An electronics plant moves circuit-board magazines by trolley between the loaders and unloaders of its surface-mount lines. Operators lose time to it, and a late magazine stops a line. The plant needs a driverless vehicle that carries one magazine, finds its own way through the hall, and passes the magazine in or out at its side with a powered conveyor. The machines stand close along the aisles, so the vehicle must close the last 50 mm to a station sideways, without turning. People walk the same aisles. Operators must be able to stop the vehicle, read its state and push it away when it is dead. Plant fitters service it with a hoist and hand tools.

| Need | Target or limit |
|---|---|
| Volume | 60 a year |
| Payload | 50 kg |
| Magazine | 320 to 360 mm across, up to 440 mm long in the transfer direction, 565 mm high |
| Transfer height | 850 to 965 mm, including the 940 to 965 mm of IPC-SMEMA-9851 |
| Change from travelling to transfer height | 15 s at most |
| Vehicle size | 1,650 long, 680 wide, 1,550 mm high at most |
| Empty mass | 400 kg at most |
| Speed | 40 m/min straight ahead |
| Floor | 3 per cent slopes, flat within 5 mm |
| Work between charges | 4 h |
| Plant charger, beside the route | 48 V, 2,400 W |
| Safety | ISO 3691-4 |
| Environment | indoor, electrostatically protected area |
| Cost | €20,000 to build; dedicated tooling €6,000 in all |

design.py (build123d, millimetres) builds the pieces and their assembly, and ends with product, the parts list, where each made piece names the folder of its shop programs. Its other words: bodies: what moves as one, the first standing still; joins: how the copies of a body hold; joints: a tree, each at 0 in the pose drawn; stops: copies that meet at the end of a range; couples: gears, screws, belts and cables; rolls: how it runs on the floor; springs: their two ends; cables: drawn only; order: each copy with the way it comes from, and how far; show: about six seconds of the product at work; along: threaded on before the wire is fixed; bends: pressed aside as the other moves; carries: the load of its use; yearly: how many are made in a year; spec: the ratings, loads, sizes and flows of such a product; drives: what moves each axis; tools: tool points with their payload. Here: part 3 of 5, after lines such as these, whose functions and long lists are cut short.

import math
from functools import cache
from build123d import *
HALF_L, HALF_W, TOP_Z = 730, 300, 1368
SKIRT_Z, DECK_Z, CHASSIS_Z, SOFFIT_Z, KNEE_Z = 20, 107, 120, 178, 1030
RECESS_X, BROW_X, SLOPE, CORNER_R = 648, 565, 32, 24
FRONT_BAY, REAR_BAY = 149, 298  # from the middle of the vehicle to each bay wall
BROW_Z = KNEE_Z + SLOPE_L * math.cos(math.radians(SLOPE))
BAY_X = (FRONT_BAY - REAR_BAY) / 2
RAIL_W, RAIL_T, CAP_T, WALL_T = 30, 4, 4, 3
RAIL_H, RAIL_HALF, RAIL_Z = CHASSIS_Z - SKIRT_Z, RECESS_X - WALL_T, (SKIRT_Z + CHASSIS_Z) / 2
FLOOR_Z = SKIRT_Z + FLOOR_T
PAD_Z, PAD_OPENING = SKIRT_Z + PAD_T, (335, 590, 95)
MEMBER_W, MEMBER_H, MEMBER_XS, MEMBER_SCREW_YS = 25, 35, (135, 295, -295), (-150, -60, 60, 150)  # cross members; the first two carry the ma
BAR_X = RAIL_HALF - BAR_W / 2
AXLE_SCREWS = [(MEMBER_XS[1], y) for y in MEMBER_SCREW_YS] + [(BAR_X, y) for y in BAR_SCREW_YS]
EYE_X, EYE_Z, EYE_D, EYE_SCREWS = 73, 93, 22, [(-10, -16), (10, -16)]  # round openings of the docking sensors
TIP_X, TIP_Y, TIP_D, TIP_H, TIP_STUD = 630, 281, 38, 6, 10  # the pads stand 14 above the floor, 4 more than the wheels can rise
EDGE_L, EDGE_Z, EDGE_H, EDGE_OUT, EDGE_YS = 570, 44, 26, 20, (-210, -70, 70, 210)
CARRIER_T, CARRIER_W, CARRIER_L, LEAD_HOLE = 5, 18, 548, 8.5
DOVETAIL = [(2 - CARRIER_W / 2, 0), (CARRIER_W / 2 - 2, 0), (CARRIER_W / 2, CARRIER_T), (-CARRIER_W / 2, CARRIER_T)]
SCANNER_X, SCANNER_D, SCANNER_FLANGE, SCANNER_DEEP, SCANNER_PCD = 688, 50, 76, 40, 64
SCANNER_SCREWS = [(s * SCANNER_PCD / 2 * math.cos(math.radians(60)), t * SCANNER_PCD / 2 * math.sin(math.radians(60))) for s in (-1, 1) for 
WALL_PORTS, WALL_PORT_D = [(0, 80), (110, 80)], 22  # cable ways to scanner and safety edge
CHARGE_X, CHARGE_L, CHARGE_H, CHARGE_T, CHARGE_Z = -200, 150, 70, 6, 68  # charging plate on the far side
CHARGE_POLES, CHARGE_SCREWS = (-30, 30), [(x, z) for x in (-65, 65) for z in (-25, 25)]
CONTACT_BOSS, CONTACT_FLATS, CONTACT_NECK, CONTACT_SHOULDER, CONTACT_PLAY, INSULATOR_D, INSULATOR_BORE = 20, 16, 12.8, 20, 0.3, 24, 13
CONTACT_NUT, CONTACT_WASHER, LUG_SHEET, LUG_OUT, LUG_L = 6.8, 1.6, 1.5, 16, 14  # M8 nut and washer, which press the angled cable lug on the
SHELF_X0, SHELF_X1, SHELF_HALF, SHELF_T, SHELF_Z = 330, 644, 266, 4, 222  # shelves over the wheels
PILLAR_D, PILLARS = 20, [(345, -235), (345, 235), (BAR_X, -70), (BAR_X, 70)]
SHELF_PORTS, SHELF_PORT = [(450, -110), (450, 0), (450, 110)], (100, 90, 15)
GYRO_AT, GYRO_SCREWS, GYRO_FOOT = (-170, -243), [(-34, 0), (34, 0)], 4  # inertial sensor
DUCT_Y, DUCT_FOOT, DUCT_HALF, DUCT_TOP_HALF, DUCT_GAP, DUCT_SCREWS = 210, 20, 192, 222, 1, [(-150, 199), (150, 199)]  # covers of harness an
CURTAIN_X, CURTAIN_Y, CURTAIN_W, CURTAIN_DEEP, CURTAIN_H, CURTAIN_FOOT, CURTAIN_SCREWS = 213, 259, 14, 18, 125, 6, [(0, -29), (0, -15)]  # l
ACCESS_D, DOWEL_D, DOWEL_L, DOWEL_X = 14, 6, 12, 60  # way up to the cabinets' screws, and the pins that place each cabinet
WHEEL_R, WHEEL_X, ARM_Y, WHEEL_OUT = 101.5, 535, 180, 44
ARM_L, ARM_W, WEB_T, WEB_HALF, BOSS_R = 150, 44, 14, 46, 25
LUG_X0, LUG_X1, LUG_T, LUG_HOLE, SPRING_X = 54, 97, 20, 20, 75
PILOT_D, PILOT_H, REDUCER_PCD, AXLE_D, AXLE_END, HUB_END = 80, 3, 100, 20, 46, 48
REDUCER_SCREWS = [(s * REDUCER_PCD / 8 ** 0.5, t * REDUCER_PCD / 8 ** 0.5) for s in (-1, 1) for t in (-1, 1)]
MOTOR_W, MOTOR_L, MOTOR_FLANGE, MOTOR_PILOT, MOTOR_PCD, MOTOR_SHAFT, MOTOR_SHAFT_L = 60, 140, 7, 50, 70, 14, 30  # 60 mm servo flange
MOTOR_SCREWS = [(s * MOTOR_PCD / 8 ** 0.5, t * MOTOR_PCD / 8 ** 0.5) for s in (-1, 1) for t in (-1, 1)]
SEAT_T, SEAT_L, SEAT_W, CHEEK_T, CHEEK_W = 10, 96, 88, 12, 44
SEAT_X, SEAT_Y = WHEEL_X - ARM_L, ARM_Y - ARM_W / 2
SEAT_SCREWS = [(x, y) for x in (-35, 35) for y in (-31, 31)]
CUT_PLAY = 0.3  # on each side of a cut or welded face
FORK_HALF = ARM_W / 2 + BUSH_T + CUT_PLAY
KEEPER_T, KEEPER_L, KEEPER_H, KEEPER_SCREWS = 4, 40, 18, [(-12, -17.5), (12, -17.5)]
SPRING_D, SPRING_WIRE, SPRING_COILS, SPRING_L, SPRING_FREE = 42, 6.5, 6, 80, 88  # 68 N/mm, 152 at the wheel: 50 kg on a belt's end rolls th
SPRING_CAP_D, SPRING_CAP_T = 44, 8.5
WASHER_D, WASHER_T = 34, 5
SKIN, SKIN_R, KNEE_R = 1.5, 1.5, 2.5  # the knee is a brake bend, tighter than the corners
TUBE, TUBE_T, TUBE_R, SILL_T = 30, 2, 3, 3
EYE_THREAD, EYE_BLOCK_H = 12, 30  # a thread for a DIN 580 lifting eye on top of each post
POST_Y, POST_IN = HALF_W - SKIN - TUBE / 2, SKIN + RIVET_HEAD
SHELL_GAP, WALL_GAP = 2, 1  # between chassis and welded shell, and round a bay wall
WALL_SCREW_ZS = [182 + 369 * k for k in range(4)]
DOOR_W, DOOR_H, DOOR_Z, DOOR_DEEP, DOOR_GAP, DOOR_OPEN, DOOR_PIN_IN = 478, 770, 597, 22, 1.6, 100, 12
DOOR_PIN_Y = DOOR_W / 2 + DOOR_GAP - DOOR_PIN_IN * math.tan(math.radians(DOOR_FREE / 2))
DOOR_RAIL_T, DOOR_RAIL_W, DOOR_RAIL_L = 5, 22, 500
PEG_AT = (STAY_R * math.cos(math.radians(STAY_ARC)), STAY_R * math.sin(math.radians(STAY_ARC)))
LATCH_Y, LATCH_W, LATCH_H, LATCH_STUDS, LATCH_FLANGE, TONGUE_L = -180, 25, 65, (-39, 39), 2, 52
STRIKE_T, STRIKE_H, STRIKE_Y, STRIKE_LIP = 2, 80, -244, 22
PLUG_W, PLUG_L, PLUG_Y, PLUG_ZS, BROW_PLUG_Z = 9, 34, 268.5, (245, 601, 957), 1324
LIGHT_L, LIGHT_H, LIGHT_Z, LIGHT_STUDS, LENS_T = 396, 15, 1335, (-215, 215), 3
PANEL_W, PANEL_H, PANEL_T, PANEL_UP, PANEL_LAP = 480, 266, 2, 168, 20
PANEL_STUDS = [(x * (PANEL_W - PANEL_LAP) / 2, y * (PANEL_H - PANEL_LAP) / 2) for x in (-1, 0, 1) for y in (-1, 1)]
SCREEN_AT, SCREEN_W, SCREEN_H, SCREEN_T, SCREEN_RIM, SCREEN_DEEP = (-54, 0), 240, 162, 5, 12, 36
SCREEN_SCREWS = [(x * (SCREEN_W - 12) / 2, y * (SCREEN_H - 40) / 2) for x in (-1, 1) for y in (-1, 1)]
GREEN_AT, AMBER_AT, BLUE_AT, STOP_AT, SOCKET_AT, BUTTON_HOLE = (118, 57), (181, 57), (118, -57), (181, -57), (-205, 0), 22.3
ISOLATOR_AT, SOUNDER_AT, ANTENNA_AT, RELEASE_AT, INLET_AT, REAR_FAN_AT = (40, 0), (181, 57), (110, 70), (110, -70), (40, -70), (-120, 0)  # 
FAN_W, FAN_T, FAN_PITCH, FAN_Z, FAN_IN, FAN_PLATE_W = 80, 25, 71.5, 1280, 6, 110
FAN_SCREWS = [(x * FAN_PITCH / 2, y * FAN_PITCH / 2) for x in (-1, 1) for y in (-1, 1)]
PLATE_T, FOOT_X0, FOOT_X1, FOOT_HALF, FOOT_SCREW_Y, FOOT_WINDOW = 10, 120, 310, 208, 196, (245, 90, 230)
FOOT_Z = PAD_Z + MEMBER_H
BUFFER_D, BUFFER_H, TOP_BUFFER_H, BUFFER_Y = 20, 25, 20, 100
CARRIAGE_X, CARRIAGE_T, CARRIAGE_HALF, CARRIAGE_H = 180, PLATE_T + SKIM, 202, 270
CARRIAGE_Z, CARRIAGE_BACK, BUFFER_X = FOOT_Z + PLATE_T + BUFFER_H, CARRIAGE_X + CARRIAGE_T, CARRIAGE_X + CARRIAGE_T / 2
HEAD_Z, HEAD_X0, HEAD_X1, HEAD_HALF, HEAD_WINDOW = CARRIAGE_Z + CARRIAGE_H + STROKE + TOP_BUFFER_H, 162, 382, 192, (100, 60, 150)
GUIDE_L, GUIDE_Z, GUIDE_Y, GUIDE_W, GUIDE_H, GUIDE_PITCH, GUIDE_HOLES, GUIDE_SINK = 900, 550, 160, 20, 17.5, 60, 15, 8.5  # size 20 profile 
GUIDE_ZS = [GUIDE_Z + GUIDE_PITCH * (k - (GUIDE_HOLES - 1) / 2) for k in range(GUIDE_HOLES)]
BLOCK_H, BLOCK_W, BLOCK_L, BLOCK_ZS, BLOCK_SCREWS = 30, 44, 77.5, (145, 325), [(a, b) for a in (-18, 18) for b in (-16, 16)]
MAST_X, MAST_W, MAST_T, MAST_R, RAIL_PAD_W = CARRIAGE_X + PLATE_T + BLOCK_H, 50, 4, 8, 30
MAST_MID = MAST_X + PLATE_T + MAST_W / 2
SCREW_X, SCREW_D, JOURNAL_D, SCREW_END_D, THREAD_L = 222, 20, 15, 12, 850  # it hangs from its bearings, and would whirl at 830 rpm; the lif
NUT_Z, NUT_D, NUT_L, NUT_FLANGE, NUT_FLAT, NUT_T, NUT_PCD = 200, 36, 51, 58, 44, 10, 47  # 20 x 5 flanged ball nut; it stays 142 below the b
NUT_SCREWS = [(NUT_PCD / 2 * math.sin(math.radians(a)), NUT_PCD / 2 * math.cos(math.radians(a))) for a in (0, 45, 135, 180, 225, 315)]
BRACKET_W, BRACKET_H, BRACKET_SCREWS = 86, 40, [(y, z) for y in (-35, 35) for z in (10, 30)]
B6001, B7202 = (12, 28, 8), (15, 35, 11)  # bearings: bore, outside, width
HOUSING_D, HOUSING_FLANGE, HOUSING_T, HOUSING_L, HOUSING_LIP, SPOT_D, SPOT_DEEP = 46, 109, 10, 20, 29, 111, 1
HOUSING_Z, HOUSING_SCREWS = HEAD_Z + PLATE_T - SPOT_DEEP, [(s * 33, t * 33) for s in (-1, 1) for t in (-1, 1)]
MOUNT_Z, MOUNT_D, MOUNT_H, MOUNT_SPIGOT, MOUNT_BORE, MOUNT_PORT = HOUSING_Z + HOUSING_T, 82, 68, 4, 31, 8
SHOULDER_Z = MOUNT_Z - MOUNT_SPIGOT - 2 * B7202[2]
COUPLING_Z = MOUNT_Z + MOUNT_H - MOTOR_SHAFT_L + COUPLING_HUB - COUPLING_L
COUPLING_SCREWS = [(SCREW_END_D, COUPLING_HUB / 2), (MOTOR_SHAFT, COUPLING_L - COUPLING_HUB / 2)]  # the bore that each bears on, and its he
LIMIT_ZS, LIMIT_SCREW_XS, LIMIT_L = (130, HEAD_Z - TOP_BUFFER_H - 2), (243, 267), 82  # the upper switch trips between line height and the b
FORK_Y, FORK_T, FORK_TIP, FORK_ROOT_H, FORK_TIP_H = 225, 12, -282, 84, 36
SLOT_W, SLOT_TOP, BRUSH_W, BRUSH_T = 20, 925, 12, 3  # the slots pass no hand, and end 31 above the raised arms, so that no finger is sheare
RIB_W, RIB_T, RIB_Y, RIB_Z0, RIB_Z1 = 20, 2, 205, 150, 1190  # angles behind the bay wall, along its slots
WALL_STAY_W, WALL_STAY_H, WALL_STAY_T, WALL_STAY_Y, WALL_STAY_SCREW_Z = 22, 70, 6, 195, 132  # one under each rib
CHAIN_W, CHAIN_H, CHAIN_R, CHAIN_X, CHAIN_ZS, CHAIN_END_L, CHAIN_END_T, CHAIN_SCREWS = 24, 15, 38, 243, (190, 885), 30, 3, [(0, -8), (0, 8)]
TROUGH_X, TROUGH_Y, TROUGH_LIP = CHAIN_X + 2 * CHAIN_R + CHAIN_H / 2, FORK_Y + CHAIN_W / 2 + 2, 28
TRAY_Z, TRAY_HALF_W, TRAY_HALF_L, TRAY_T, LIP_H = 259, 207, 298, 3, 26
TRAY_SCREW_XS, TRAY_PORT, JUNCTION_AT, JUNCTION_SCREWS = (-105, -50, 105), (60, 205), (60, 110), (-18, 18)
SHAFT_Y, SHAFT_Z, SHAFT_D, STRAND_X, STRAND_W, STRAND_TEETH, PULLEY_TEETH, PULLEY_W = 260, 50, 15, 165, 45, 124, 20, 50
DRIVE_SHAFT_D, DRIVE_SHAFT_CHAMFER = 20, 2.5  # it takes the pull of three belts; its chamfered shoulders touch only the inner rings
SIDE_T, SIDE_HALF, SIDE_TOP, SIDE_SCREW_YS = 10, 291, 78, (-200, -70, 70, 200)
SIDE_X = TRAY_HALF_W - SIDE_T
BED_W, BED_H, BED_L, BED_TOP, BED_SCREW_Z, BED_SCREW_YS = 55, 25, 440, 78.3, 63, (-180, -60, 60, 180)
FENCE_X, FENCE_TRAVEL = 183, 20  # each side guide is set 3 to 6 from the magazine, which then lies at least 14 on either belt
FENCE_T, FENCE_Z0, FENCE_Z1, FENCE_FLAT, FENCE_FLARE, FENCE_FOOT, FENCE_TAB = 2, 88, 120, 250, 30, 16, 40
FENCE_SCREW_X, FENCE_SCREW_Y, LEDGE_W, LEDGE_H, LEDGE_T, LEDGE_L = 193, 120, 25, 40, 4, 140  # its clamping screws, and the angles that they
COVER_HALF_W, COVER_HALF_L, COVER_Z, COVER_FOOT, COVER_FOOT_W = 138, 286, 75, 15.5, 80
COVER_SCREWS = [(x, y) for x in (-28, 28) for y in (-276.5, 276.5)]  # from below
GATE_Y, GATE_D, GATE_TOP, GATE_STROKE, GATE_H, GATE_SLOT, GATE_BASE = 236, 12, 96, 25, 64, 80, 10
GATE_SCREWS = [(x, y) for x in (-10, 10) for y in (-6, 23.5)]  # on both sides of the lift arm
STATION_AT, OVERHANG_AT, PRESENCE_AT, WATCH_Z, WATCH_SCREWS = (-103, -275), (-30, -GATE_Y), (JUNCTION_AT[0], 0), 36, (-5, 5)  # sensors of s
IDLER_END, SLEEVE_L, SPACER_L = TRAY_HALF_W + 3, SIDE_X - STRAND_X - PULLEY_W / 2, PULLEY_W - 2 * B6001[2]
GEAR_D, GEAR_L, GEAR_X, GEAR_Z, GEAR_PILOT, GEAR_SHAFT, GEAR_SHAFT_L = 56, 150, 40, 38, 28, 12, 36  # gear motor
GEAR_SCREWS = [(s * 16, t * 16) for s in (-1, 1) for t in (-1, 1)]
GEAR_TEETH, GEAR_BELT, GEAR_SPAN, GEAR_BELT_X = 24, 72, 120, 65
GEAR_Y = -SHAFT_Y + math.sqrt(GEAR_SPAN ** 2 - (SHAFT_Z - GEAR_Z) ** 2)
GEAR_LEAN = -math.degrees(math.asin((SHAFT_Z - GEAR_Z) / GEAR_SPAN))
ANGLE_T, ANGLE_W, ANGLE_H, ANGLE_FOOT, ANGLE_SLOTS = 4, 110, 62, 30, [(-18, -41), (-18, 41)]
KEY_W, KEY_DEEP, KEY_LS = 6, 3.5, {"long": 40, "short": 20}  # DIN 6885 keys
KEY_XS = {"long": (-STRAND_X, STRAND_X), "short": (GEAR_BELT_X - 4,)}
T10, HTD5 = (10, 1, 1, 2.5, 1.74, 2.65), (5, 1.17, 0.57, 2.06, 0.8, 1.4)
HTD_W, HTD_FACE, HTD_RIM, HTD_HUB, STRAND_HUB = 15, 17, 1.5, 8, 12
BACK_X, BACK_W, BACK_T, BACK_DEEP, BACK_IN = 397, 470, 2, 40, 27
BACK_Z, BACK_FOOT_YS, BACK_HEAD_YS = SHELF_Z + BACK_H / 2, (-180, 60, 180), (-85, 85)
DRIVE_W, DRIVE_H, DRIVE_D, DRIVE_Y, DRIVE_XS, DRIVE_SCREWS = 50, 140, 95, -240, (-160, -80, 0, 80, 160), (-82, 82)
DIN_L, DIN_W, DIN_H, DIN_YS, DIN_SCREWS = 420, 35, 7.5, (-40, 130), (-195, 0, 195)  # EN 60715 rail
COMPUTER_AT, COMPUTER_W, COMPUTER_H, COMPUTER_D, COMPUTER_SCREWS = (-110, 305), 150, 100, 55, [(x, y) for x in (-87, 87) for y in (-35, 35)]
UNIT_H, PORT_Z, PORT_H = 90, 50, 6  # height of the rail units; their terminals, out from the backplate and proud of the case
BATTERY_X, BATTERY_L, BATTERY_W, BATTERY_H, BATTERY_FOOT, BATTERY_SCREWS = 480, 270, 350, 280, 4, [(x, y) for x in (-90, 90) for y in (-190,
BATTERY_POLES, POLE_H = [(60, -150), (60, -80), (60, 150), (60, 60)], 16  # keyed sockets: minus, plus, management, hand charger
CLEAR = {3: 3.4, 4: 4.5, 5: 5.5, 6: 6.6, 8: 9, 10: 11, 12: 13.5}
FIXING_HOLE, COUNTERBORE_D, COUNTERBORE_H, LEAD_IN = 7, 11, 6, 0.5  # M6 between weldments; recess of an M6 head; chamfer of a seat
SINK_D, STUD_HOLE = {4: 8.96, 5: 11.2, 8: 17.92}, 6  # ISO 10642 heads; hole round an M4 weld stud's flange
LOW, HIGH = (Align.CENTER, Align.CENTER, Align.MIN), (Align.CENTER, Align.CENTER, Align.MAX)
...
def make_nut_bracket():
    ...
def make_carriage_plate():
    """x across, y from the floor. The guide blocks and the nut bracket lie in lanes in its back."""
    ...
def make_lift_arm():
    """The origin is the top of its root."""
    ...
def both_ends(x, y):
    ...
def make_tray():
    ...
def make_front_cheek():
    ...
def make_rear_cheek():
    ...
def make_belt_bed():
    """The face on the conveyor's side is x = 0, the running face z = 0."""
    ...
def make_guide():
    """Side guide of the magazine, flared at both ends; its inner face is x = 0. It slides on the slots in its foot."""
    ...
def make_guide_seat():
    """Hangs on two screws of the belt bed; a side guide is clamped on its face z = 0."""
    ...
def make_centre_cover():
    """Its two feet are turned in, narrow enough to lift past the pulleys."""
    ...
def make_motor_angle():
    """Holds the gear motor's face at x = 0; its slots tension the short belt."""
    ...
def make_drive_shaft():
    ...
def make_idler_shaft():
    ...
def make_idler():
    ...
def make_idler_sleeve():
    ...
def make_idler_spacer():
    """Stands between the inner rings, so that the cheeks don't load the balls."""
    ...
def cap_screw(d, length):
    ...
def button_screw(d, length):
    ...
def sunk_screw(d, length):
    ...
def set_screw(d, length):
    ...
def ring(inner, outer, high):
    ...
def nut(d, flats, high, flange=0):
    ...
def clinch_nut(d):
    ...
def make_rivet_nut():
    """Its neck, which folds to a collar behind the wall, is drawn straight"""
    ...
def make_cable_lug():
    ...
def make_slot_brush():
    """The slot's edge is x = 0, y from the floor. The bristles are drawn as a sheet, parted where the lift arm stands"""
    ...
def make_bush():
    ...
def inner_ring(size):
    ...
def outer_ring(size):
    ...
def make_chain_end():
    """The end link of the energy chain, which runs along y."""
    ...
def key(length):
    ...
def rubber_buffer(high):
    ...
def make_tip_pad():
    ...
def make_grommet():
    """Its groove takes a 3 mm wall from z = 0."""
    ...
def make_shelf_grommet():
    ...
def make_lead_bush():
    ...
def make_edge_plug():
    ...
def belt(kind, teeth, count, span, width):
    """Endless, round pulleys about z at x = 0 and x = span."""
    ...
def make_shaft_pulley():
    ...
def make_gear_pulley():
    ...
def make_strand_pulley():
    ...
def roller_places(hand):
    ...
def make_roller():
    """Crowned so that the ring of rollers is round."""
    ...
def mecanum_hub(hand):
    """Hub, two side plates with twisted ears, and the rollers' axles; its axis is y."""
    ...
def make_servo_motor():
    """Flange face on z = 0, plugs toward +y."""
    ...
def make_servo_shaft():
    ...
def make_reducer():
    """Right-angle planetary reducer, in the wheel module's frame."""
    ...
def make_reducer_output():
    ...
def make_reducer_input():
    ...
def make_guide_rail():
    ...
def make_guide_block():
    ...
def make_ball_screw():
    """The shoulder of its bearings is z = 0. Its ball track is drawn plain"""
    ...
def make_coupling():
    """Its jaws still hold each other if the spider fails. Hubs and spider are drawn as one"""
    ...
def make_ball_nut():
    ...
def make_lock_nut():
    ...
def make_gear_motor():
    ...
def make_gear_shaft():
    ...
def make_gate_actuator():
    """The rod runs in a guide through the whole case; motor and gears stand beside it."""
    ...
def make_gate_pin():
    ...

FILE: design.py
# ---------------------------------------------------------------- sensors and controls
# Push buttons, isolator and fans have moving parts; each is drawn as one piece
@cache
def make_scanner():
    with BuildPart() as scanner:
        add(turned([(0, -SCANNER_DEEP), (SCANNER_D / 2, -SCANNER_DEEP), (SCANNER_D / 2, 0), (SCANNER_FLANGE / 2, 0), (SCANNER_FLANGE / 2, 4.5), (24, 5), (21, 44), (19, 46), (0, 46)]))
        with Locations(*[at((x, y, 0), DOWN) for x, y in SCANNER_SCREWS]):
            bore(3, 3.6)
        with Locations(at((-SCANNER_D / 2, 0, WALL_PORTS[0][1] - DECK_Z), AFT)):
            bore(16, 6)  # recess of its two sockets
    return scanner.part


@cache
def make_safety_edge():
    with BuildPart() as edge:
        with BuildSketch(Plane.YZ) as section:
            Rectangle(EDGE_H, EDGE_OUT, align=(Align.CENTER, Align.MIN))
            fillet(section.vertices().group_by(Axis.Y)[-1], 8)
            Polygon(*DOVETAIL, align=None, mode=Mode.SUBTRACT)
            with Locations((0, 12.5)):
                SlotOverall(17, 8, mode=Mode.SUBTRACT)
        extrude(amount=EDGE_L / 2, both=True)
    return edge.part


@cache
def make_docking_sensor():
    with BuildPart() as sensor:
        with Locations((0, -2, 0)):
            Box(36, 44, 22, align=HIGH)
        Cylinder(8, 1.5, align=LOW)
        with Locations(*EYE_SCREWS):
            bore(3, 8)
    return sensor.part


@cache
def make_light_curtain():
    """Sender and receiver have the same case."""
    with BuildPart() as stick:
        Box(CURTAIN_W, CURTAIN_DEEP, CURTAIN_H, align=LOW)
        fillet(stick.edges().filter_by(Axis.Z), 2)
        Box(CURTAIN_W, 6 - CURTAIN_SCREWS[0][1], CURTAIN_FOOT, align=(Align.CENTER, Align.MAX, Align.MIN))
        with Locations(*[at((x, y, 0), DOWN) for x, y in CURTAIN_SCREWS]):
            bore(3, CURTAIN_FOOT)
    return stick.part


@cache
def load_sensor(high):
    with BuildPart() as sensor:
        Box(18, 14, high, align=LOW)
        with Locations(at((0, -7, WATCH_Z - TRAY_T), RIGHT) if high < COVER_Z - 20 else (0, 0, high)):
            Cylinder(4.5, 2, align=LOW)
        with Locations(*[at((x, 0, 0), DOWN) for x in WATCH_SCREWS]):
            bore(3, 9)
    return sensor.part


@cache
def make_limit_switch():
    """Lies on its z = 0 face; x is the vehicle's, and its nose stands 2 from the carriage plate."""
    with BuildPart() as switch:
        with Locations((CARRIAGE_BACK + 2, 0, 0)):
            Box(LIMIT_L, 16, 14, align=(Align.MIN, Align.CENTER, Align.MIN))
        with Locations(*[(x, 0, 14) for x in LIMIT_SCREW_XS]):
            bore(CLEAR[3], 14)
    return switch.part


@cache
def eared_box(w, h, deep, ears, foot=3):
    """A case on z = 0 with a foot for M4 screws."""
    with BuildPart() as case:
        Box(w, h, deep, align=LOW)
        fillet(case.edges().filter_by(Axis.Z), 3)
        with BuildSketch():
            RectangleRounded(2 * max(x for x, y in ears) + 12, h - 8, 3)
            with Locations(*ears):
                Circle(CLEAR[4] / 2, mode=Mode.SUBTRACT)
        extrude(amount=foot)
    return case.part


def make_junction_box():
    with BuildPart() as case:
        Box(54, 60, 40, align=LOW)
        fillet(case.edges().filter_by(Axis.Z), 3)
        with Locations(*[at((x, 0, 0), DOWN) for x in JUNCTION_SCREWS]):
            bore(4, 11)
    return case.part


def barrel(deep):
    """The M22 neck of a panel device and its contact block, as corners for turned()."""
    return [(0, -deep), (10, -deep), (10, -14), (11, -14), (11, 0)]


@cache
def make_push_button():
    return turned(barrel(36) + [(14, 0), (14, 1.5), (13, 2.5), (10.5, 2.5), (10.5, 2), (10, 2), (10, 3), (0, 3.5)])


def make_service_socket():
    return turned(barrel(30) + [(12.5, 0), (12.5, 1.5), (9, 1.5), (9, -8), (0, -8)])


def make_charging_socket():
    return turned(barrel(34) + [(15, 0), (15, 12), (13, 14), (0, 14)])


def make_brake_release():
    with BuildPart() as switch:
        add(turned(barrel(44) + [(14, 0), (14, 10), (13, 11), (0, 11)]))
        with Locations((0, 0, 11)):
            Box(2, 8, 10, align=HIGH, mode=Mode.SUBTRACT)
    return switch.part


def make_sounder():
    return turned(barrel(40) + [(14.5, 0), (14.5, 9), (12.5, 11), (3, 11), (3, 7), (0, 7)])


def make_antenna():
    return turned(barrel(20) + [(23, 0), (23, 8), (19, 14), (0, 15)])


def make_isolator():
    with BuildPart() as isolator:
        add(turned(barrel(50) + [(24, 0), (24, 8), (20, 12), (0, 12)]))
        Box(12, 44, 30, align=LOW)
    return isolator.part


@cache
def make_stop_body():
    return turned(barrel(47) + [(17, 0), (17, 10), (16, 11), (9.1, 11), (9.1, -2), (0, -2)])


@cache
def make_stop_head():
    with BuildPart() as head:
        add(turned([(0, 3), (9, 3), (9, 16), (20, 16), (20, 28), (0, 28)]))
        fillet(head.edges().sort_by(Axis.Z)[-1], 5)
    return head.part


def make_screen():
    with BuildPart() as screen:
        with BuildSketch():
            RectangleRounded(SCREEN_W, SCREEN_H, 3)
        extrude(amount=SCREEN_T)
        Box(SCREEN_W - 2 * SCREEN_RIM, SCREEN_H - 2 * SCREEN_RIM, SCREEN_DEEP, align=HIGH)
        with Locations((0, 0, SCREEN_T)):
            Box(SCREEN_W - 22, SCREEN_H - 18, 1.5, align=HIGH, mode=Mode.SUBTRACT)
        with Locations(*[at((x, y, 0), DOWN) for x, y in SCREEN_SCREWS]):
            bore(3, SCREEN_T - 0.5)
    return screen.part


def make_screen_glass():
    with BuildPart() as glass:
        with Locations((0, 0, SCREEN_T - 0.3)):
            Box(SCREEN_W - 22, SCREEN_H - 18, 1.2, align=HIGH)
    return glass.part


@cache
def make_light_bar():
    with BuildPart() as bar:
        Box(2 * LIGHT_STUDS[1] + 16, LIGHT_H + 7, 3, align=LOW)
        Box(LIGHT_L + 4, LIGHT_H + 7, 14, align=LOW)
        with Locations(*[(x, 0, 3) for x in LIGHT_STUDS]):
            bore(CLEAR[4], 3)
    return bar.part


@cache
def make_fan():
    """Its inlet face is z = 0."""
    with BuildPart() as fan:
        with BuildSketch():
            RectangleRounded(FAN_W, FAN_W, 4)
            Circle(FAN_W / 2 - 2, mode=Mode.SUBTRACT)
            Circle(16)
            with PolarLocations(27, 7):
                Rectangle(24, 3, rotation=15)
            with Locations(*FAN_SCREWS):
                Circle(2, mode=Mode.SUBTRACT)
        extrude(amount=FAN_T)
    return fan.part


@cache
def make_latch():
    """Flush quarter-turn latch, in the door's frame."""
    with BuildPart() as latch:
        with BuildSketch(Plane.XY.offset(0.5)):
            RectangleRounded(LATCH_W, LATCH_H, 1)
        extrude(amount=-DOOR_DEEP - STRIKE_T - 0.3)
        with BuildSketch(Plane.XY.offset(-SKIN)):
            RectangleRounded(LATCH_W + 6, 2 * LATCH_STUDS[1] + 16, 4)
            with Locations(*[(0, y) for y in LATCH_STUDS]):
                Circle(STUD_HOLE / 2, mode=Mode.SUBTRACT)
        extrude(amount=-LATCH_FLANGE)
        with Locations((0, 0, 0.5)):
            Box(LATCH_W - 5, LATCH_H - 5, 8, align=HIGH, mode=Mode.SUBTRACT)
        Hole(5.05)
    return latch.part


@cache
def make_latch_cam():
    behind = -DOOR_DEEP - STRIKE_T
    with BuildPart() as cam:
        add(rod(10, behind - 3, -1))
        with Locations((0, 0, -1)):
            Box(4, 16, 6.3, align=HIGH)
        with BuildSketch(Plane.XY.offset(behind)):
            SlotCenterPoint((8 - TONGUE_L / 2 - 4, 0), (0, 0), 16)
        extrude(amount=-3)
    return cam.part


# ---------------------------------------------------------------- power and control units
def terminals(w, half):
    """Pluggable terminal rows above and below a case."""
    with Locations(*[(0, s * (half + PORT_H / 2), PORT_Z) for s in SIDES]):
        Box(w - 6, PORT_H, 14)


@cache
def make_servo_drive():
    with BuildPart() as drive:
        Box(DRIVE_W, DRIVE_H, DRIVE_D, align=LOW)
        Box(DRIVE_W, 2 * DRIVE_SCREWS[1] + 14, 3, align=LOW)
        with Locations(*[(0, y, 3) for y in DRIVE_SCREWS]):
            bore(CLEAR[4], 3)
        with Locations(*[(DRIVE_W / 2, 0, z) for z in range(15, DRIVE_D - 5, 10)]):
            Box(12, DRIVE_H, 5, mode=Mode.SUBTRACT)  # heat sink
        terminals(DRIVE_W - 6, DRIVE_H / 2)
    return drive.part


@cache
def make_din_rail():
    with BuildPart() as rail:
        with BuildSketch(Plane.YZ):
            half = [(12.5, 1), (12.5, DIN_H), (DIN_W / 2, DIN_H), (DIN_W / 2, DIN_H - 1), (13.5, DIN_H - 1), (13.5, 0)]
            Polygon(*reversed(half), *[(-y, z) for y, z in half], align=None)
        extrude(amount=DIN_L / 2, both=True)
        with Locations(*[(x, 0, 1) for x in DIN_SCREWS]):
            bore(CLEAR[4], 1)
    return rail.part


@cache
def rail_unit(w, deep):
    """A case that clips on the mounting rail."""
    with BuildPart() as unit:
        with Locations((0, 0, DIN_H)):
            Box(w, UNIT_H, PORT_Z + 4, align=LOW)
            Box(w, 45, deep - DIN_H, align=LOW)
        with BuildSketch(Plane.YZ):
            lip = DIN_W / 2
            Polygon((lip, DIN_H), (lip, DIN_H - 1), (lip - 0.5, DIN_H - 1), (lip + 0.5, 3), (lip + 1.5, 3), (lip + 1.5, DIN_H), align=None)
            mirror(about=Plane.YZ)
        extrude(amount=w / 2, both=True)
        terminals(w, UNIT_H / 2)
    return unit.part


def make_computer():
    with BuildPart() as computer:
        add(eared_box(COMPUTER_W, COMPUTER_H, COMPUTER_D + 10, tuple(COMPUTER_SCREWS)))
        with Locations(*[(x, 0, COMPUTER_D + 10) for x in range(-60, 61, 10)]):
            Box(5, COMPUTER_H, 7, align=HIGH, mode=Mode.SUBTRACT)
        terminals(COMPUTER_W - 30, COMPUTER_H / 2)
    return computer.part


def make_battery():
    with BuildPart() as battery:
        Box(BATTERY_L, BATTERY_W, BATTERY_H, align=LOW)
        fillet(battery.edges().filter_by(Axis.Z), 8)
        Box(BATTERY_L - 30, BATTERY_W + 60, BATTERY_FOOT, align=LOW)
        with Locations(*[(x, y, BATTERY_FOOT) for x, y in BATTERY_SCREWS]):
            bore(CLEAR[6], BATTERY_FOOT)
        with Locations(*[(x, y, BATTERY_H) for x, y in BATTERY_POLES]):
            Cylinder(12, POLE_H, align=LOW)
    return battery.part


# ---------------------------------------------------------------- places
ENDS = [Rot(0, 0, 0), Rot(0, 0, 180)]  # front, rear
BAYS = (FRONT_BAY, REAR_BAY)
CORNERS = ["front left", "rear right", "front right", "rear left"]
MODULES = [turn * Pos(WHEEL_X, ARM_Y, 0) for turn in (Rot(0, 0, 0), Rot(0, 0, 180), Rot(180, 0, 0), Rot(0, 180, 0))]
MODULES = [Pos(0, 0, WHEEL_R) * place for place in MODULES]
HANDS = (1, 1, -1, -1)
SIGNS = [(1, 1), (-1, -1), (1, -1), (-1, 1)]
SEATS = [at((sx * SEAT_X, sy * SEAT_Y, PAD_Z), UP, (sx, 0, 0)) for sx, sy in SIGNS]
POSTS = [Pos(sx * (WHEEL_X + SPRING_X), sy * SEAT_Y, 0) for sx, sy in SIGNS]
KEEPERS = [at((sx * SEAT_X, sy * (SEAT_Y + FORK_HALF + CHEEK_T), WHEEL_R), (0, sy, 0), (-sy, 0, 0)) for sx, sy in SIGNS]
AXLES = [m * at((0, 0, 0), LEFT, FORE) for m in MODULES]
WHEEL_MOTORS = [m * MOTOR_IN_MODULE for m in MODULES]
ROLLER_PLACES = [m * Pos(0, WHEEL_OUT, 0) * place for m, hand in zip(MODULES, HANDS) for place in roller_places(hand)]
EDGES = [end * at((HALF_L, 0, EDGE_Z), FORE, LEFT) for end in ENDS]
EYES = [end * at((s * EYE_X, RAIL_T - HALF_W, EYE_Z), RIGHT, FORE) for end in ENDS for s in SIDES]
TIPS = [at((sx * TIP_X, sy * TIP_Y, SKIRT_Z), DOWN) for sx, sy in SIGNS]
CHARGER = at((CHARGE_X, HALF_W, CHARGE_Z), LEFT, AFT)
LUGS = [CHARGER * at((x, 0, CHARGE_T - CONTACT_SHOULDER), DOWN, RIGHT) for x in CHARGE_POLES]
DUCTS = [Pos(BAY_X, 0, 0) * end for end in reversed(ENDS)]  # right, left
CURTAINS = [duct * Pos(s * CURTAIN_X, CURTAIN_Y, CHASSIS_Z) for duct in DUCTS for s in SIDES]
KNEES = [end * at((HALF_L, 0, KNEE_Z), FORE, LEFT) for end in ENDS]
BROWS = [end * at((BROW_X, 0, BROW_Z), FORE, LEFT) for end in ENDS]
LIGHTS = [brow * Pos(0, LIGHT_Z - BROW_Z, -SKIN) * Rot(0, 180, 0) for brow in BROWS]
DOORS = [end * at((HALF_L, 0, DOOR_Z), FORE, LEFT) for end in ENDS]
DOOR_PINS = [door * at((DOOR_PIN_Y, s * (DOOR_H / 2 + DOOR_GAP), -DOOR_PIN_IN), (0, -s, 0)) for door in DOORS for s in SIDES]
STAYS = [door * at((DOOR_PIN_Y, DOOR_H / 2 - SKIN, -DOOR_PIN_IN), RIGHT, AFT) for door in DOORS]
PEGS = [stay * at((*PEG_AT, 0), DOWN) for stay in STAYS]
LATCH_POSTS = [door * at((LATCH_Y, y, -SKIN), DOWN) for door in DOORS for y in LATCH_STUDS]
PANELS = [knee * Rot(-SLOPE, 0, 0) * Pos(0, PANEL_UP, 0) for knee in KNEES]
PANEL_POSTS = [panel * at((x, y, 0), DOWN) for panel in PANELS for x, y in PANEL_STUDS]
FITTINGS = [PANELS[k] * Pos(*spot, PANEL_T) for k, spots in enumerate(((STOP_AT, GREEN_AT, AMBER_AT, BLUE_AT, SOCKET_AT), (STOP_AT, ISOLATOR_AT, SOUNDER_AT, ANTENNA_AT, RELEASE_AT, INLET_AT))) for spot in spots]
SCREEN = PANELS[0] * Pos(*SCREEN_AT, PANEL_T)
WALLS = [end * at((bay, 0, 0), FORE, LEFT) for end, bay in zip(ENDS, BAYS)]
FANS = [WALLS[0] * Pos(0, FAN_Z, FAN_IN + PANEL_T), PANELS[1] * at((*REAR_FAN_AT, 0), DOWN)]
SILLS = [end * at((sill_middle(bay), s * (HALF_W - SKIN), CHASSIS_Z), UP, (-s, 0, 0)) for end, bay in zip(ENDS, BAYS) for s in SIDES]
SILL_SCREWS = [end * Pos(x, s * POST_Y, CHASSIS_Z) for end, bay in zip(ENDS, BAYS) for s in SIDES for x in sill_screw_xs(bay)]
EYE_BLOCKS = [end * Pos(bay + POST_IN + TUBE / 2, s * POST_Y, TOP_Z - SKIN) for end, bay in zip(ENDS, BAYS) for s in SIDES]
GUIDES = [at((MAST_X, s * GUIDE_Y, 0), AFT, UP) for s in SIDES]
BLOCKS = [guide * Pos(z, 0, 0) for guide in GUIDES for z in BLOCK_ZS]
LIFT_MOTOR = at((SCREW_X, 0, MOUNT_Z + MOUNT_H), DOWN, FORE)
CHAIN_ENDS = [at((CHAIN_X - CHAIN_H / 2, FORK_Y, CHAIN_ZS[0]), FORE, LEFT), at((TROUGH_X, FORK_Y, CHAIN_ZS[1]), AFT, LEFT)]  # moving, fixed
LIMITS = [at((0, -GUIDE_Y - MAST_W / 2, z), RIGHT, FORE) for z in LIMIT_ZS]
TRAY = Pos(BAY_X, 0, TRAY_Z)
DRIVE_AXIS, IDLER_AXIS = (TRAY * at((0, s * SHAFT_Y, SHAFT_Z), FORE, UP) for s in SIDES)
GEAR_AXIS = TRAY * at((GEAR_X, GEAR_Y, GEAR_Z), FORE, UP)
STRAND_PULLEYS = [DRIVE_AXIS * Pos(0, 0, s * STRAND_X) * Rot(90 - 90 * s, 0, 0) for s in SIDES]
CONVEYOR_SIDES = [TRAY * end for end in reversed(ENDS)]  # rear, front
IDLER_SEATS = [IDLER_AXIS * Pos(0, 0, s * STRAND_X + z) for s in SIDES for z in (-PULLEY_W / 2, PULLEY_W / 2 - B6001[2])]
SHAFT_SEATS = [DRIVE_AXIS * Pos(0, 0, z) for z in (-SIDE_X - B6001[2], SIDE_X)]
GATES = [TRAY * place * Pos(0, 0, TRAY_T) for place in both_ends(0, -GATE_Y)]
WATCHERS = [TRAY * place * Pos(0, 0, TRAY_T) for place in (*both_ends(*STATION_AT), *both_ends(*OVERHANG_AT), Pos(*PRESENCE_AT))]
HUB_Z = HTD_FACE / 2 + HTD_RIM + HTD_HUB / 2
SET_SCREWS = [place * at((0, d / 2 + 8, z), LEFT) for place, d, z in (
    *[(Pos(SCREW_X, 0, COUPLING_Z), d, z) for d, z in COUPLING_SCREWS],
    (GEAR_AXIS * Pos(0, 0, GEAR_BELT_X - GEAR_X), GEAR_SHAFT, -HUB_Z), (DRIVE_AXIS * Pos(0, 0, GEAR_BELT_X), DRIVE_SHAFT_D, -HUB_Z),
    *[(place, DRIVE_SHAFT_D, -(PULLEY_W + STRAND_HUB) / 2) for place in STRAND_PULLEYS])]
BACK = at((BACK_X, 0, BACK_Z), FORE, LEFT)
BATTERY = ENDS[1] * Pos(BATTERY_X, 0, SHELF_Z)


def on(place, spots, z=0, way=UP):
    """Places at (x, y) spots of another place, at height z."""
    return [place * at((x, y, z), way) for x, y in spots]


def row(xs):
    return [(x, 0) for x in xs]


if __name__ == "__main__":
    assembly = Compound(children=[
        Pos(0, 0, SKIRT_Z) * make_floor(),  # Floor-1
        Pos(0, -HALF_W, RAIL_Z) * make_right_rail(),  # Right rail-1
        ENDS[1] * Pos(0, -HALF_W, RAIL_Z) * make_left_rail(),  # Left rail-1
        *[Pos(x, 0, PAD_Z) * make_cross_member() for x in MEMBER_XS],  # Cross member
        *[end * Pos(BAR_X, 0, PAD_Z) * make_end_bar() for end in ENDS],  # End bar
        *[end * at((RAIL_HALF, 0, SKIRT_Z), FORE, LEFT) * make_recess_wall() for end in ENDS],  # Recess wall

        *[end * at((RAIL_HALF, y, z), FORE) * make_grommet() for end in ENDS for y, z in WALL_PORTS],  # Wall grommet
        *[end * Pos(HALF_L, 0, SKIRT_Z) * make_end_cap() for end in ENDS],  # End cap
        *[end * Pos(RECESS_X, 0, DECK_Z - WALL_T) * make_end_deck() for end in ENDS],  # End deck
        *[end * Pos(x, y, SHELF_Z - SHELF_T) * make_pillar() for end in ENDS for x, y in PILLARS[:2]],  # Pillar
        *[end * Pos(x, y, SHELF_Z - SHELF_T) * make_short_pillar() for end in ENDS for x, y in PILLARS[2:]],  # Short pillar
        *[end * Pos(SHELF_X0, 0, SHELF_Z - SHELF_T) * make_shelf() for end in ENDS],  # Shelf
        *[place * sunk_screw(5, 16) for end in ENDS for place in on(end, PILLARS, SHELF_Z)],  # Shelf screw
        *[place * clinch_nut(6) for place in on(Pos(BACK_X - BACK_IN, 0, SHELF_Z), [(0, y) for y in BACK_FOOT_YS], -SHELF_T, DOWN) + on(BATTERY, BATTERY_SCREWS, -SHELF_T, DOWN)],  # Shelf nut
        *[Pos(x, y, SHELF_Z - SHELF_T) * make_shelf_grommet() for x, y in SHELF_PORTS],  # Shelf grommet
        *[tip * make_tip_pad() for tip in TIPS],  # Tip pad
        *[tip * at((0, 0, -RAIL_T), DOWN) * clinch_nut(6) for tip in TIPS],  # Tip pad nut
        *[edge * make_edge_carrier() for edge in EDGES],  # Edge carrier
        *[place * sunk_screw(4, 10) for edge in EDGES for place in on(edge, row(EDGE_YS), CARRIER_T)],  # Carrier screw
        *[edge * Pos(WALL_PORTS[1][0], 0, -CAP_T) * make_lead_bush() for edge in EDGES],  # Lead bush
        *[edge * make_safety_edge() for edge in EDGES],  # Safety edge
        *[end * Pos(SCANNER_X, 0, DECK_Z) * make_scanner() for end in ENDS],  # Scanner
        *[place * cap_screw(3, 6) for end in ENDS for place in on(end * Pos(SCANNER_X, 0, DECK_Z), SCANNER_SCREWS, -WALL_T, DOWN)],  # Scanner screw
        *[eye * make_docking_sensor() for eye in EYES],  # Docking sensor
        *[place * button_screw(3, 10) for eye in EYES for place in on(eye, EYE_SCREWS, RAIL_T)],  # Docking screw
        CHARGER * make_charging_plate(),  # Charging plate-1
        *[place * make_charging_contact() for place in on(CHARGER, row(CHARGE_POLES), CHARGE_T)],  # Charging contact
        *[place * make_contact_sleeve() for place in on(CHARGER, row(CHARGE_POLES), 0, DOWN)],  # Contact sleeve
        *[lug * Pos(0, 0, LUG_SHEET) * ring(8.4, 16, CONTACT_WASHER) for lug in LUGS],  # Contact washer
        *[lug * Pos(0, 0, LUG_SHEET + CONTACT_WASHER) * nut(8, 13, CONTACT_NUT) for lug in LUGS],  # Contact nut
        *[lug * make_cable_lug() for lug in LUGS],  # Cable lug
        *[place * button_screw(4, 10) for place in on(CHARGER, CHARGE_SCREWS, CHARGE_T)],  # Charging screw
        Pos(*GYRO_AT, FLOOR_Z) * eared_box(50, 44, 26, tuple(GYRO_SCREWS), GYRO_FOOT),  # Inertial sensor-1
        *[place * cap_screw(4, 8) for place in on(Pos(*GYRO_AT, FLOOR_Z), GYRO_SCREWS, GYRO_FOOT)],  # Inertial screw
        *[duct * make_duct_cover() for duct in DUCTS],  # Duct cover
        *[place * button_screw(4, 6) for duct in DUCTS for place in on(duct, DUCT_SCREWS, FLOOR_Z + SKIN)],  # Duct screw
        *[curtain * make_light_curtain() for curtain in CURTAINS],  # Light curtain
        *[place * button_screw(3, 6) for curtain in CURTAINS for place in on(curtain, CURTAIN_SCREWS, -SKIN, DOWN)],  # Curtain screw

        *[end * Pos(0, 0, SKIRT_Z) * make_axle_plate() for end in ENDS],  # Axle plate
        *[place * sunk_screw(8, 20) for end in ENDS for place in on(end, AXLE_SCREWS, SKIRT_Z, DOWN)],  # Axle screw
        *[place * make_seat_plate() for place in SEATS],  # Seat plate
        *[keeper * Pos(0, 0, z) * make_seat_cheek() for keeper in KEEPERS for z in (-CHEEK_T, -2 * (FORK_HALF + CHEEK_T))],  # Seat cheek
        *[place * cap_screw(8, 20) for plate in SEATS for place in on(plate, SEAT_SCREWS, SEAT_T)],  # Seat screw
        *[keeper * Pos(0, 0, -CUT_PLAY) * make_pivot_pin() for keeper in KEEPERS],  # Pivot pin
        *[keeper * make_keeper() for keeper in KEEPERS],  # Keeper
        *[place * cap_screw(5, 12) for keeper in KEEPERS for place in on(keeper, KEEPER_SCREWS, KEEPER_T)],  # Keeper screw
        *[m * make_swing_arm() for m in MODULES],  # Swing arm
        *[m * at((-ARM_L, y, 0), way) * make_bush() for m in MODULES for y, way in ((0, LEFT), (-ARM_W, RIGHT))],  # Bush
        *[m * make_reducer() for m in MODULES],  # Reducer
        *[m * at((x, -COUNTERBORE_H, z), LEFT) * cap_screw(6, 16) for m in MODULES for x, z in REDUCER_SCREWS],  # Reducer screw
        *[axle * make_reducer_output() for axle in AXLES],  # Reducer output
        *[motor * make_reducer_input() for motor in WHEEL_MOTORS],  # Reducer input
        *[motor * make_servo_motor() for motor in (*WHEEL_MOTORS, LIFT_MOTOR)],  # Servo motor
        *[motor * make_servo_shaft() for motor in (*WHEEL_MOTORS, LIFT_MOTOR)],  # Servo shaft
        *[place * cap_screw(5, 16) for motor in WHEEL_MOTORS for place in on(motor, MOTOR_SCREWS, -MOTOR_FLANGE, DOWN)],  # Motor screw
        *[m * Pos(0, WHEEL_OUT, 0) * mecanum_hub(1) for m in MODULES[:2]],  # Right-hand wheel
        *[m * Pos(0, WHEEL_OUT, 0) * mecanum_hub(-1) for m in MODULES[2:]],  # Left-hand wheel
        *[place * make_roller() for place in ROLLER_PLACES],  # Roller
        *[axle * Pos(0, 0, HUB_END) * make_wheel_washer() for axle in AXLES],  # Wheel washer
        *[axle * Pos(0, 0, HUB_END + WASHER_T) * cap_screw(8, 25) for axle in AXLES],  # Wheel screw
        *[post * Pos(0, 0, PAD_Z) * make_spring_post() for post in POSTS],  # Spring post
        *[post * Pos(0, 0, WHEEL_R + LUG_T / 2) * make_spring() for post in POSTS],  # Spring
        *[post * Pos(0, 0, WHEEL_R + LUG_T / 2 + SPRING_L) * make_spring_cap() for post in POSTS],  # Spring cap
        *[post * Pos(0, 0, WHEEL_R + LUG_T / 2 + SPRING_L + SPRING_CAP_T) * cap_screw(10, 180) for post in POSTS],  # Spring screw

        Pos(0, 0, FOOT_Z) * make_mast_foot(),  # Mast foot-1
        *[Pos(MAST_MID, s * GUIDE_Y, FOOT_Z + PLATE_T) * make_upright() for s in SIDES],  # Upright
        Pos(SCREW_X, 0, HEAD_Z) * make_mast_head(),  # Mast head-1
        *[guide * Pos(GUIDE_Z, 0, 0) * make_rail_pad() for guide in GUIDES],  # Rail pad
        make_chain_trough(),  # Chain trough-1
        *[WALLS[0] * Pos(s * WALL_STAY_Y, 0, SKIN) * make_wall_stay() for s in SIDES],  # Wall stay
        *[Pos(x, s * FOOT_SCREW_Y, FOOT_Z + PLATE_T) * cap_screw(8, 25) for x in MEMBER_XS[:2] for s in SIDES],  # Mast screw
        *[at((BUFFER_X, s * BUFFER_Y, FOOT_Z + PLATE_T), UP) * rubber_buffer(BUFFER_H) for s in SIDES],  # Buffer
        *[at((BUFFER_X, s * BUFFER_Y, HEAD_Z), DOWN) * rubber_buffer(TOP_BUFFER_H) for s in SIDES],  # Top buffer
        *[guide * Pos(GUIDE_Z, 0, 0) * make_guide_rail() for guide in GUIDES],  # Guide rail
        *[place * cap_screw(5, 16) for guide in GUIDES for place in on(guide, row(GUIDE_ZS), GUIDE_H - GUIDE_SINK)],  # Rail screw
        *[block * make_guide_block() for block in BLOCKS],  # Guide block
        *[place * cap_screw(5, 16) for block in BLOCKS for place in on(block, BLOCK_SCREWS, BLOCK_H + PLATE_T)],  # Block screw
        at((CARRIAGE_X, 0, 0), FORE, LEFT) * make_carriage_plate(),  # Carriage plate-1
        *[at((CARRIAGE_X, s * FORK_Y, TRAY_Z), RIGHT, FORE) * make_lift_arm() for s in SIDES],  # Lift arm
        CHAIN_ENDS[0] * make_chain_post(),  # Chain post-1
        *[end * make_chain_end() for end in CHAIN_ENDS],  # Chain end
        *[place * sunk_screw(4, 10) for end in CHAIN_ENDS for place in on(end, CHAIN_SCREWS, CHAIN_END_T)],  # Chain screw
        *[place * clinch_nut(4) for place in on(CHAIN_ENDS[1], CHAIN_SCREWS, -SKIN, DOWN)],  # Chain nut
        Pos(SCREW_X, 0, NUT_Z) * make_nut_bracket(),  # Nut bracket-1
        *[at((CARRIAGE_X, y, NUT_Z + z), AFT) * cap_screw(6, 20) for y, z in BRACKET_SCREWS],  # Bracket screw
        Pos(SCREW_X, 0, SHOULDER_Z) * make_ball_screw(),  # Ball screw-1
        Pos(SCREW_X, 0, NUT_Z) * make_ball_nut(),  # Ball nut-1
        *[place * cap_screw(6, 20) for place in on(Pos(SCREW_X, 0, NUT_Z), NUT_SCREWS, -NUT_T, DOWN)],  # Nut screw
        Pos(SCREW_X, 0, HOUSING_Z) * make_screw_housing(),  # Screw housing-1
        *[place * cap_screw(6, 30) for place in on(Pos(SCREW_X, 0, MOUNT_Z), HOUSING_SCREWS, HOUSING_T)],  # Housing screw
        *[Pos(SCREW_X, 0, SHOULDER_Z + k * B7202[2]) * inner_ring(B7202) for k in range(2)],  # Head bearing inner
        *[Pos(SCREW_X, 0, SHOULDER_Z + k * B7202[2]) * outer_ring(B7202) for k in range(2)],  # Head bearing outer
        Pos(SCREW_X, 0, MOUNT_Z - MOUNT_SPIGOT) * make_lock_nut(),  # Lock nut-1
        Pos(SCREW_X, 0, COUPLING_Z) * make_coupling(),  # Coupling-1
        Pos(SCREW_X, 0, MOUNT_Z) * make_motor_mount(),  # Motor mount-1
        *[place * cap_screw(5, 16) for place in on(LIFT_MOTOR, MOTOR_SCREWS, -MOTOR_FLANGE, DOWN)],  # Lift motor screw
        *[place * set_screw(5, 8) for place in SET_SCREWS],  # Set screw
        *[limit * make_limit_switch() for limit in LIMITS],  # Limit switch
        *[place * cap_screw(3, 20) for limit in LIMITS for place in on(limit, row(LIMIT_SCREW_XS), 14)],  # Limit screw

        TRAY * make_tray(),  # Tray-1
        *[TRAY * Pos(x, s * FORK_Y, TRAY_T) * cap_screw(6, 16) for s in SIDES for x in TRAY_SCREW_XS],  # Tray screw
        TRAY * at((SIDE_X, 0, 0), FORE, LEFT) * make_front_cheek(),  # Front cheek-1
        TRAY * at((-SIDE_X, 0, 0), FORE, LEFT) * make_rear_cheek(),  # Rear cheek-1
        *[side * at((SIDE_X + SIDE_T / 2, y, 0), DOWN) * button_screw(4, 12) for side in CONVEYOR_SIDES for y in SIDE_SCREW_YS],  # Cheek screw
        *[side * Pos(SIDE_X, 0, BED_TOP) * make_belt_bed() for side in CONVEYOR_SIDES],  # Belt bed
        *[side * at((TRAY_HALF_W + LEDGE_T, s * FENCE_SCREW_Y, FENCE_Z0), DOWN, RIGHT) * make_guide_seat() for side in CONVEYOR_SIDES for s in SIDES],  # Guide seat
        *[side * Pos(FENCE_X, 0, 0) * make_guide() for side in CONVEYOR_SIDES],  # Side guide
        *[side * Pos(FENCE_SCREW_X, s * FENCE_SCREW_Y, FENCE_Z0 + FENCE_T) * button_screw(5, 8) for side in CONVEYOR_SIDES for s in SIDES],  # Guide screw
        *[side * at((TRAY_HALF_W + LEDGE_T, y, BED_SCREW_Z), FORE) * button_screw(6, 30) for side in CONVEYOR_SIDES for y in BED_SCREW_YS],  # Bed screw
        DRIVE_AXIS * make_drive_shaft(),  # Drive shaft-1
        *[DRIVE_AXIS * at((DRIVE_SHAFT_D / 2 - KEY_DEEP, 0, x), FORE, UP) * key(KEY_LS["long"]) for x in KEY_XS["long"]],  # Long key
        *[DRIVE_AXIS * at((DRIVE_SHAFT_D / 2 - KEY_DEEP, 0, x), FORE, UP) * key(KEY_LS["short"]) for x in KEY_XS["short"]],  # Short key
        *[place * make_strand_pulley() for place in STRAND_PULLEYS],  # Strand pulley
        DRIVE_AXIS * Pos(0, 0, GEAR_BELT_X) * make_shaft_pulley(),  # Shaft pulley-1
        IDLER_AXIS * make_idler_shaft(),  # Idler shaft-1
        *[IDLER_AXIS * Pos(0, 0, s * STRAND_X) * make_idler() for s in SIDES],  # Idler
        *[IDLER_AXIS * at((0, 0, s * SIDE_X), (0, 0, -s)) * make_idler_sleeve() for s in SIDES],  # Idler sleeve
        *[IDLER_AXIS * Pos(0, 0, s * STRAND_X - SPACER_L / 2) * make_idler_spacer() for s in SIDES],  # Idler spacer
        *[place * inner_ring(B6001) for place in SHAFT_SEATS + IDLER_SEATS],  # Conveyor bearing inner
        *[place * outer_ring(B6001) for place in SHAFT_SEATS + IDLER_SEATS],  # Conveyor bearing outer
        *[TRAY * at((s * (SIDE_X + SIDE_T / 2), SIDE_HALF, SHAFT_Z), LEFT) * cap_screw(5, 35) for s in SIDES],  # Take-up screw
        *[TRAY * at((s * STRAND_X, -SHAFT_Y, SHAFT_Z), FORE, LEFT) * belt(T10, (PULLEY_TEETH,) * 2, STRAND_TEETH, 2 * SHAFT_Y, STRAND_W) for s in SIDES],  # Conveyor belt
        TRAY * Pos(GEAR_X, GEAR_Y, TRAY_T) * make_motor_angle(),  # Motor angle-1
        *[place * cap_screw(6, 12) for place in on(TRAY * Pos(GEAR_X, GEAR_Y, TRAY_T), ANGLE_SLOTS, ANGLE_T)],  # Angle screw
        *[place * clinch_nut(6) for place in on(TRAY * Pos(GEAR_X, GEAR_Y, 0), ANGLE_SLOTS, 0, DOWN)],  # Angle nut
        GEAR_AXIS * make_gear_motor(),  # Gear motor-1
        GEAR_AXIS * make_gear_shaft(),  # Gear motor shaft-1
        *[place * cap_screw(4, 10) for place in on(GEAR_AXIS, GEAR_SCREWS, ANGLE_T)],  # Gear motor screw
        GEAR_AXIS * Pos(0, 0, GEAR_BELT_X - GEAR_X) * make_gear_pulley(),  # Gear motor pulley-1
        TRAY * at((GEAR_BELT_X, -SHAFT_Y, SHAFT_Z), FORE, LEFT) * Rot(0, 0, GEAR_LEAN) * belt(HTD5, (GEAR_TEETH,) * 2, GEAR_BELT, GEAR_SPAN, HTD_W),  # Gear belt-1
        *[gate * make_gate_actuator() for gate in GATES],  # Gate actuator
        *[gate * make_gate_pin() for gate in GATES],  # Gate pin
        *[place * button_screw(4, 10) for gate in GATES for place in on(gate, GATE_SCREWS, -TRAY_T, DOWN)],  # Gate screw
        *[place * load_sensor(38) for place in WATCHERS[:2]],  # Station sensor
        *[place * load_sensor(65) for place in WATCHERS[2:4]],  # Overhang sensor
        WATCHERS[4] * load_sensor(65),  # Presence sensor-1
        *[place * button_screw(3, 10) for watcher in WATCHERS for place in on(watcher, row(WATCH_SCREWS), -TRAY_T, DOWN)],  # Sensor screw
        TRAY * Pos(*JUNCTION_AT, TRAY_T) * make_junction_box(),  # Junction box-1
        *[place * button_screw(4, 12) for place in on(TRAY * Pos(*JUNCTION_AT, 0), row(JUNCTION_SCREWS), 0, DOWN)],  # Junction screw
        TRAY * Pos(*TRAY_PORT, 0) * make_grommet(),  # Tray grommet-1
        TRAY * make_centre_cover(),  # Centre cover-1
        *[place * clinch_nut(4) for place in on(TRAY, COVER_SCREWS, TRAY_T + SKIN)],  # Cover nut
        *[place * button_screw(4, 8) for place in on(TRAY, COVER_SCREWS, 0, DOWN)],  # Cover screw

        *[knee * make_fascia() for knee in KNEES],  # Fascia
        *[brow * make_brow() for brow in BROWS],  # Brow
        *[at((0, y, 0), RIGHT, FORE) * make_front_side() for y in (SKIN - HALF_W, HALF_W)],  # Front side
        *[ENDS[1] * at((0, y, 0), RIGHT, FORE) * make_rear_side() for y in (SKIN - HALF_W, HALF_W)],  # Rear side
        *[end * at((0, y, 0), RIGHT, FORE) * make_seam_strip() for end in ENDS for y in (2 * SKIN - HALF_W, HALF_W - SKIN)],  # Seam strip
        Pos(FRONT_BAY + SKIN, 0, TOP_Z - SKIN) * make_front_roof(),  # Front roof-1
        ENDS[1] * Pos(REAR_BAY + SKIN, 0, TOP_Z - SKIN) * make_rear_roof(),  # Rear roof-1
        *[end * Pos(RECESS_X + SHELL_GAP, 0, SOFFIT_Z) * make_soffit() for end in ENDS],  # Soffit
        *[end * Pos(bay + POST_IN + TUBE / 2, s * POST_Y, CHASSIS_Z) * make_frame_post() for end, bay in zip(ENDS, BAYS) for s in SIDES],  # Frame post
        *[block * make_lifting_block() for block in EYE_BLOCKS],  # Lifting block
        *[block * Pos(0, 0, SKIN) * set_screw(EYE_THREAD, 12) for block in EYE_BLOCKS],  # Roof plug
        *[end * at((bay + POST_IN + TUBE / 2, TUBE / 2 - POST_Y, TOP_Z - SKIN - TUBE / 2), LEFT, FORE) * make_frame_rail() for end, bay in zip(ENDS, BAYS)],  # Frame rail
        *[place * make_front_sill() for place in SILLS[:2]],  # Front sill
        *[place * make_rear_sill() for place in SILLS[2:]],  # Rear sill
        *[place * at((0, 0, -RAIL_T), DOWN) * cap_screw(6, 12) for place in SILL_SCREWS],  # Sill screw
        *[place * Pos(0, 0, SILL_T) * clinch_nut(6) for place in SILL_SCREWS],  # Sill nut
        *[place * Pos(DOWEL_X, TUBE / 2, -RAIL_T) * rod(DOWEL_D, 0, DOWEL_L, 0.6) for place in SILLS],  # Sill dowel
        WALLS[0] * make_front_wall(),  # Front bay wall-1
        *[at((FRONT_BAY + SKIN, s * RIB_Y, (RIB_Z0 + RIB_Z1) / 2), FORE, (0, 0, s)) * make_wall_rib() for s in SIDES],  # Wall rib
        WALLS[1] * make_rear_wall(),  # Rear bay wall-1
        *[wall * at((s * POST_Y, z, 0), DOWN) * button_screw(4, 12) for wall in WALLS for s in SIDES for z in WALL_SCREW_ZS],  # Wall screw
        *[wall * at((s * POST_Y, z, POST_IN), DOWN) * make_rivet_nut() for wall in WALLS for s in SIDES for z in WALL_SCREW_ZS],  # Wall nut
        *[WALLS[0] * at((s * WALL_STAY_Y, WALL_STAY_SCREW_Z, 0), DOWN) * button_screw(4, 8) for s in SIDES],  # Wall stay screw
        *[WALLS[0] * Pos(s * FORK_Y + t * SLOT_W / 2, 0, -BRUSH_T / 2) * Rot(0, 90 + 90 * t, 0) * make_slot_brush() for s in SIDES for t in SIDES],  # Slot brush
        *[end * at((x, s * PLUG_Y, z), FORE, LEFT) * make_edge_plug() for end in ENDS for s in SIDES for x, z in (*[(HALF_L, z) for z in PLUG_ZS], (BROW_X, BROW_PLUG_Z))],  # Edge plug
        *[end * at((HALF_L - SKIN, 0, DOOR_Z + z), UP, LEFT) * make_door_rail() for end in ENDS for z in (-DOOR_H / 2 - DOOR_GAP - DOOR_RAIL_T, DOOR_H / 2 + DOOR_GAP)],  # Door rail
        *[door * Pos(STRIKE_Y, 0, 0) * make_strike() for door in DOORS],  # Strike
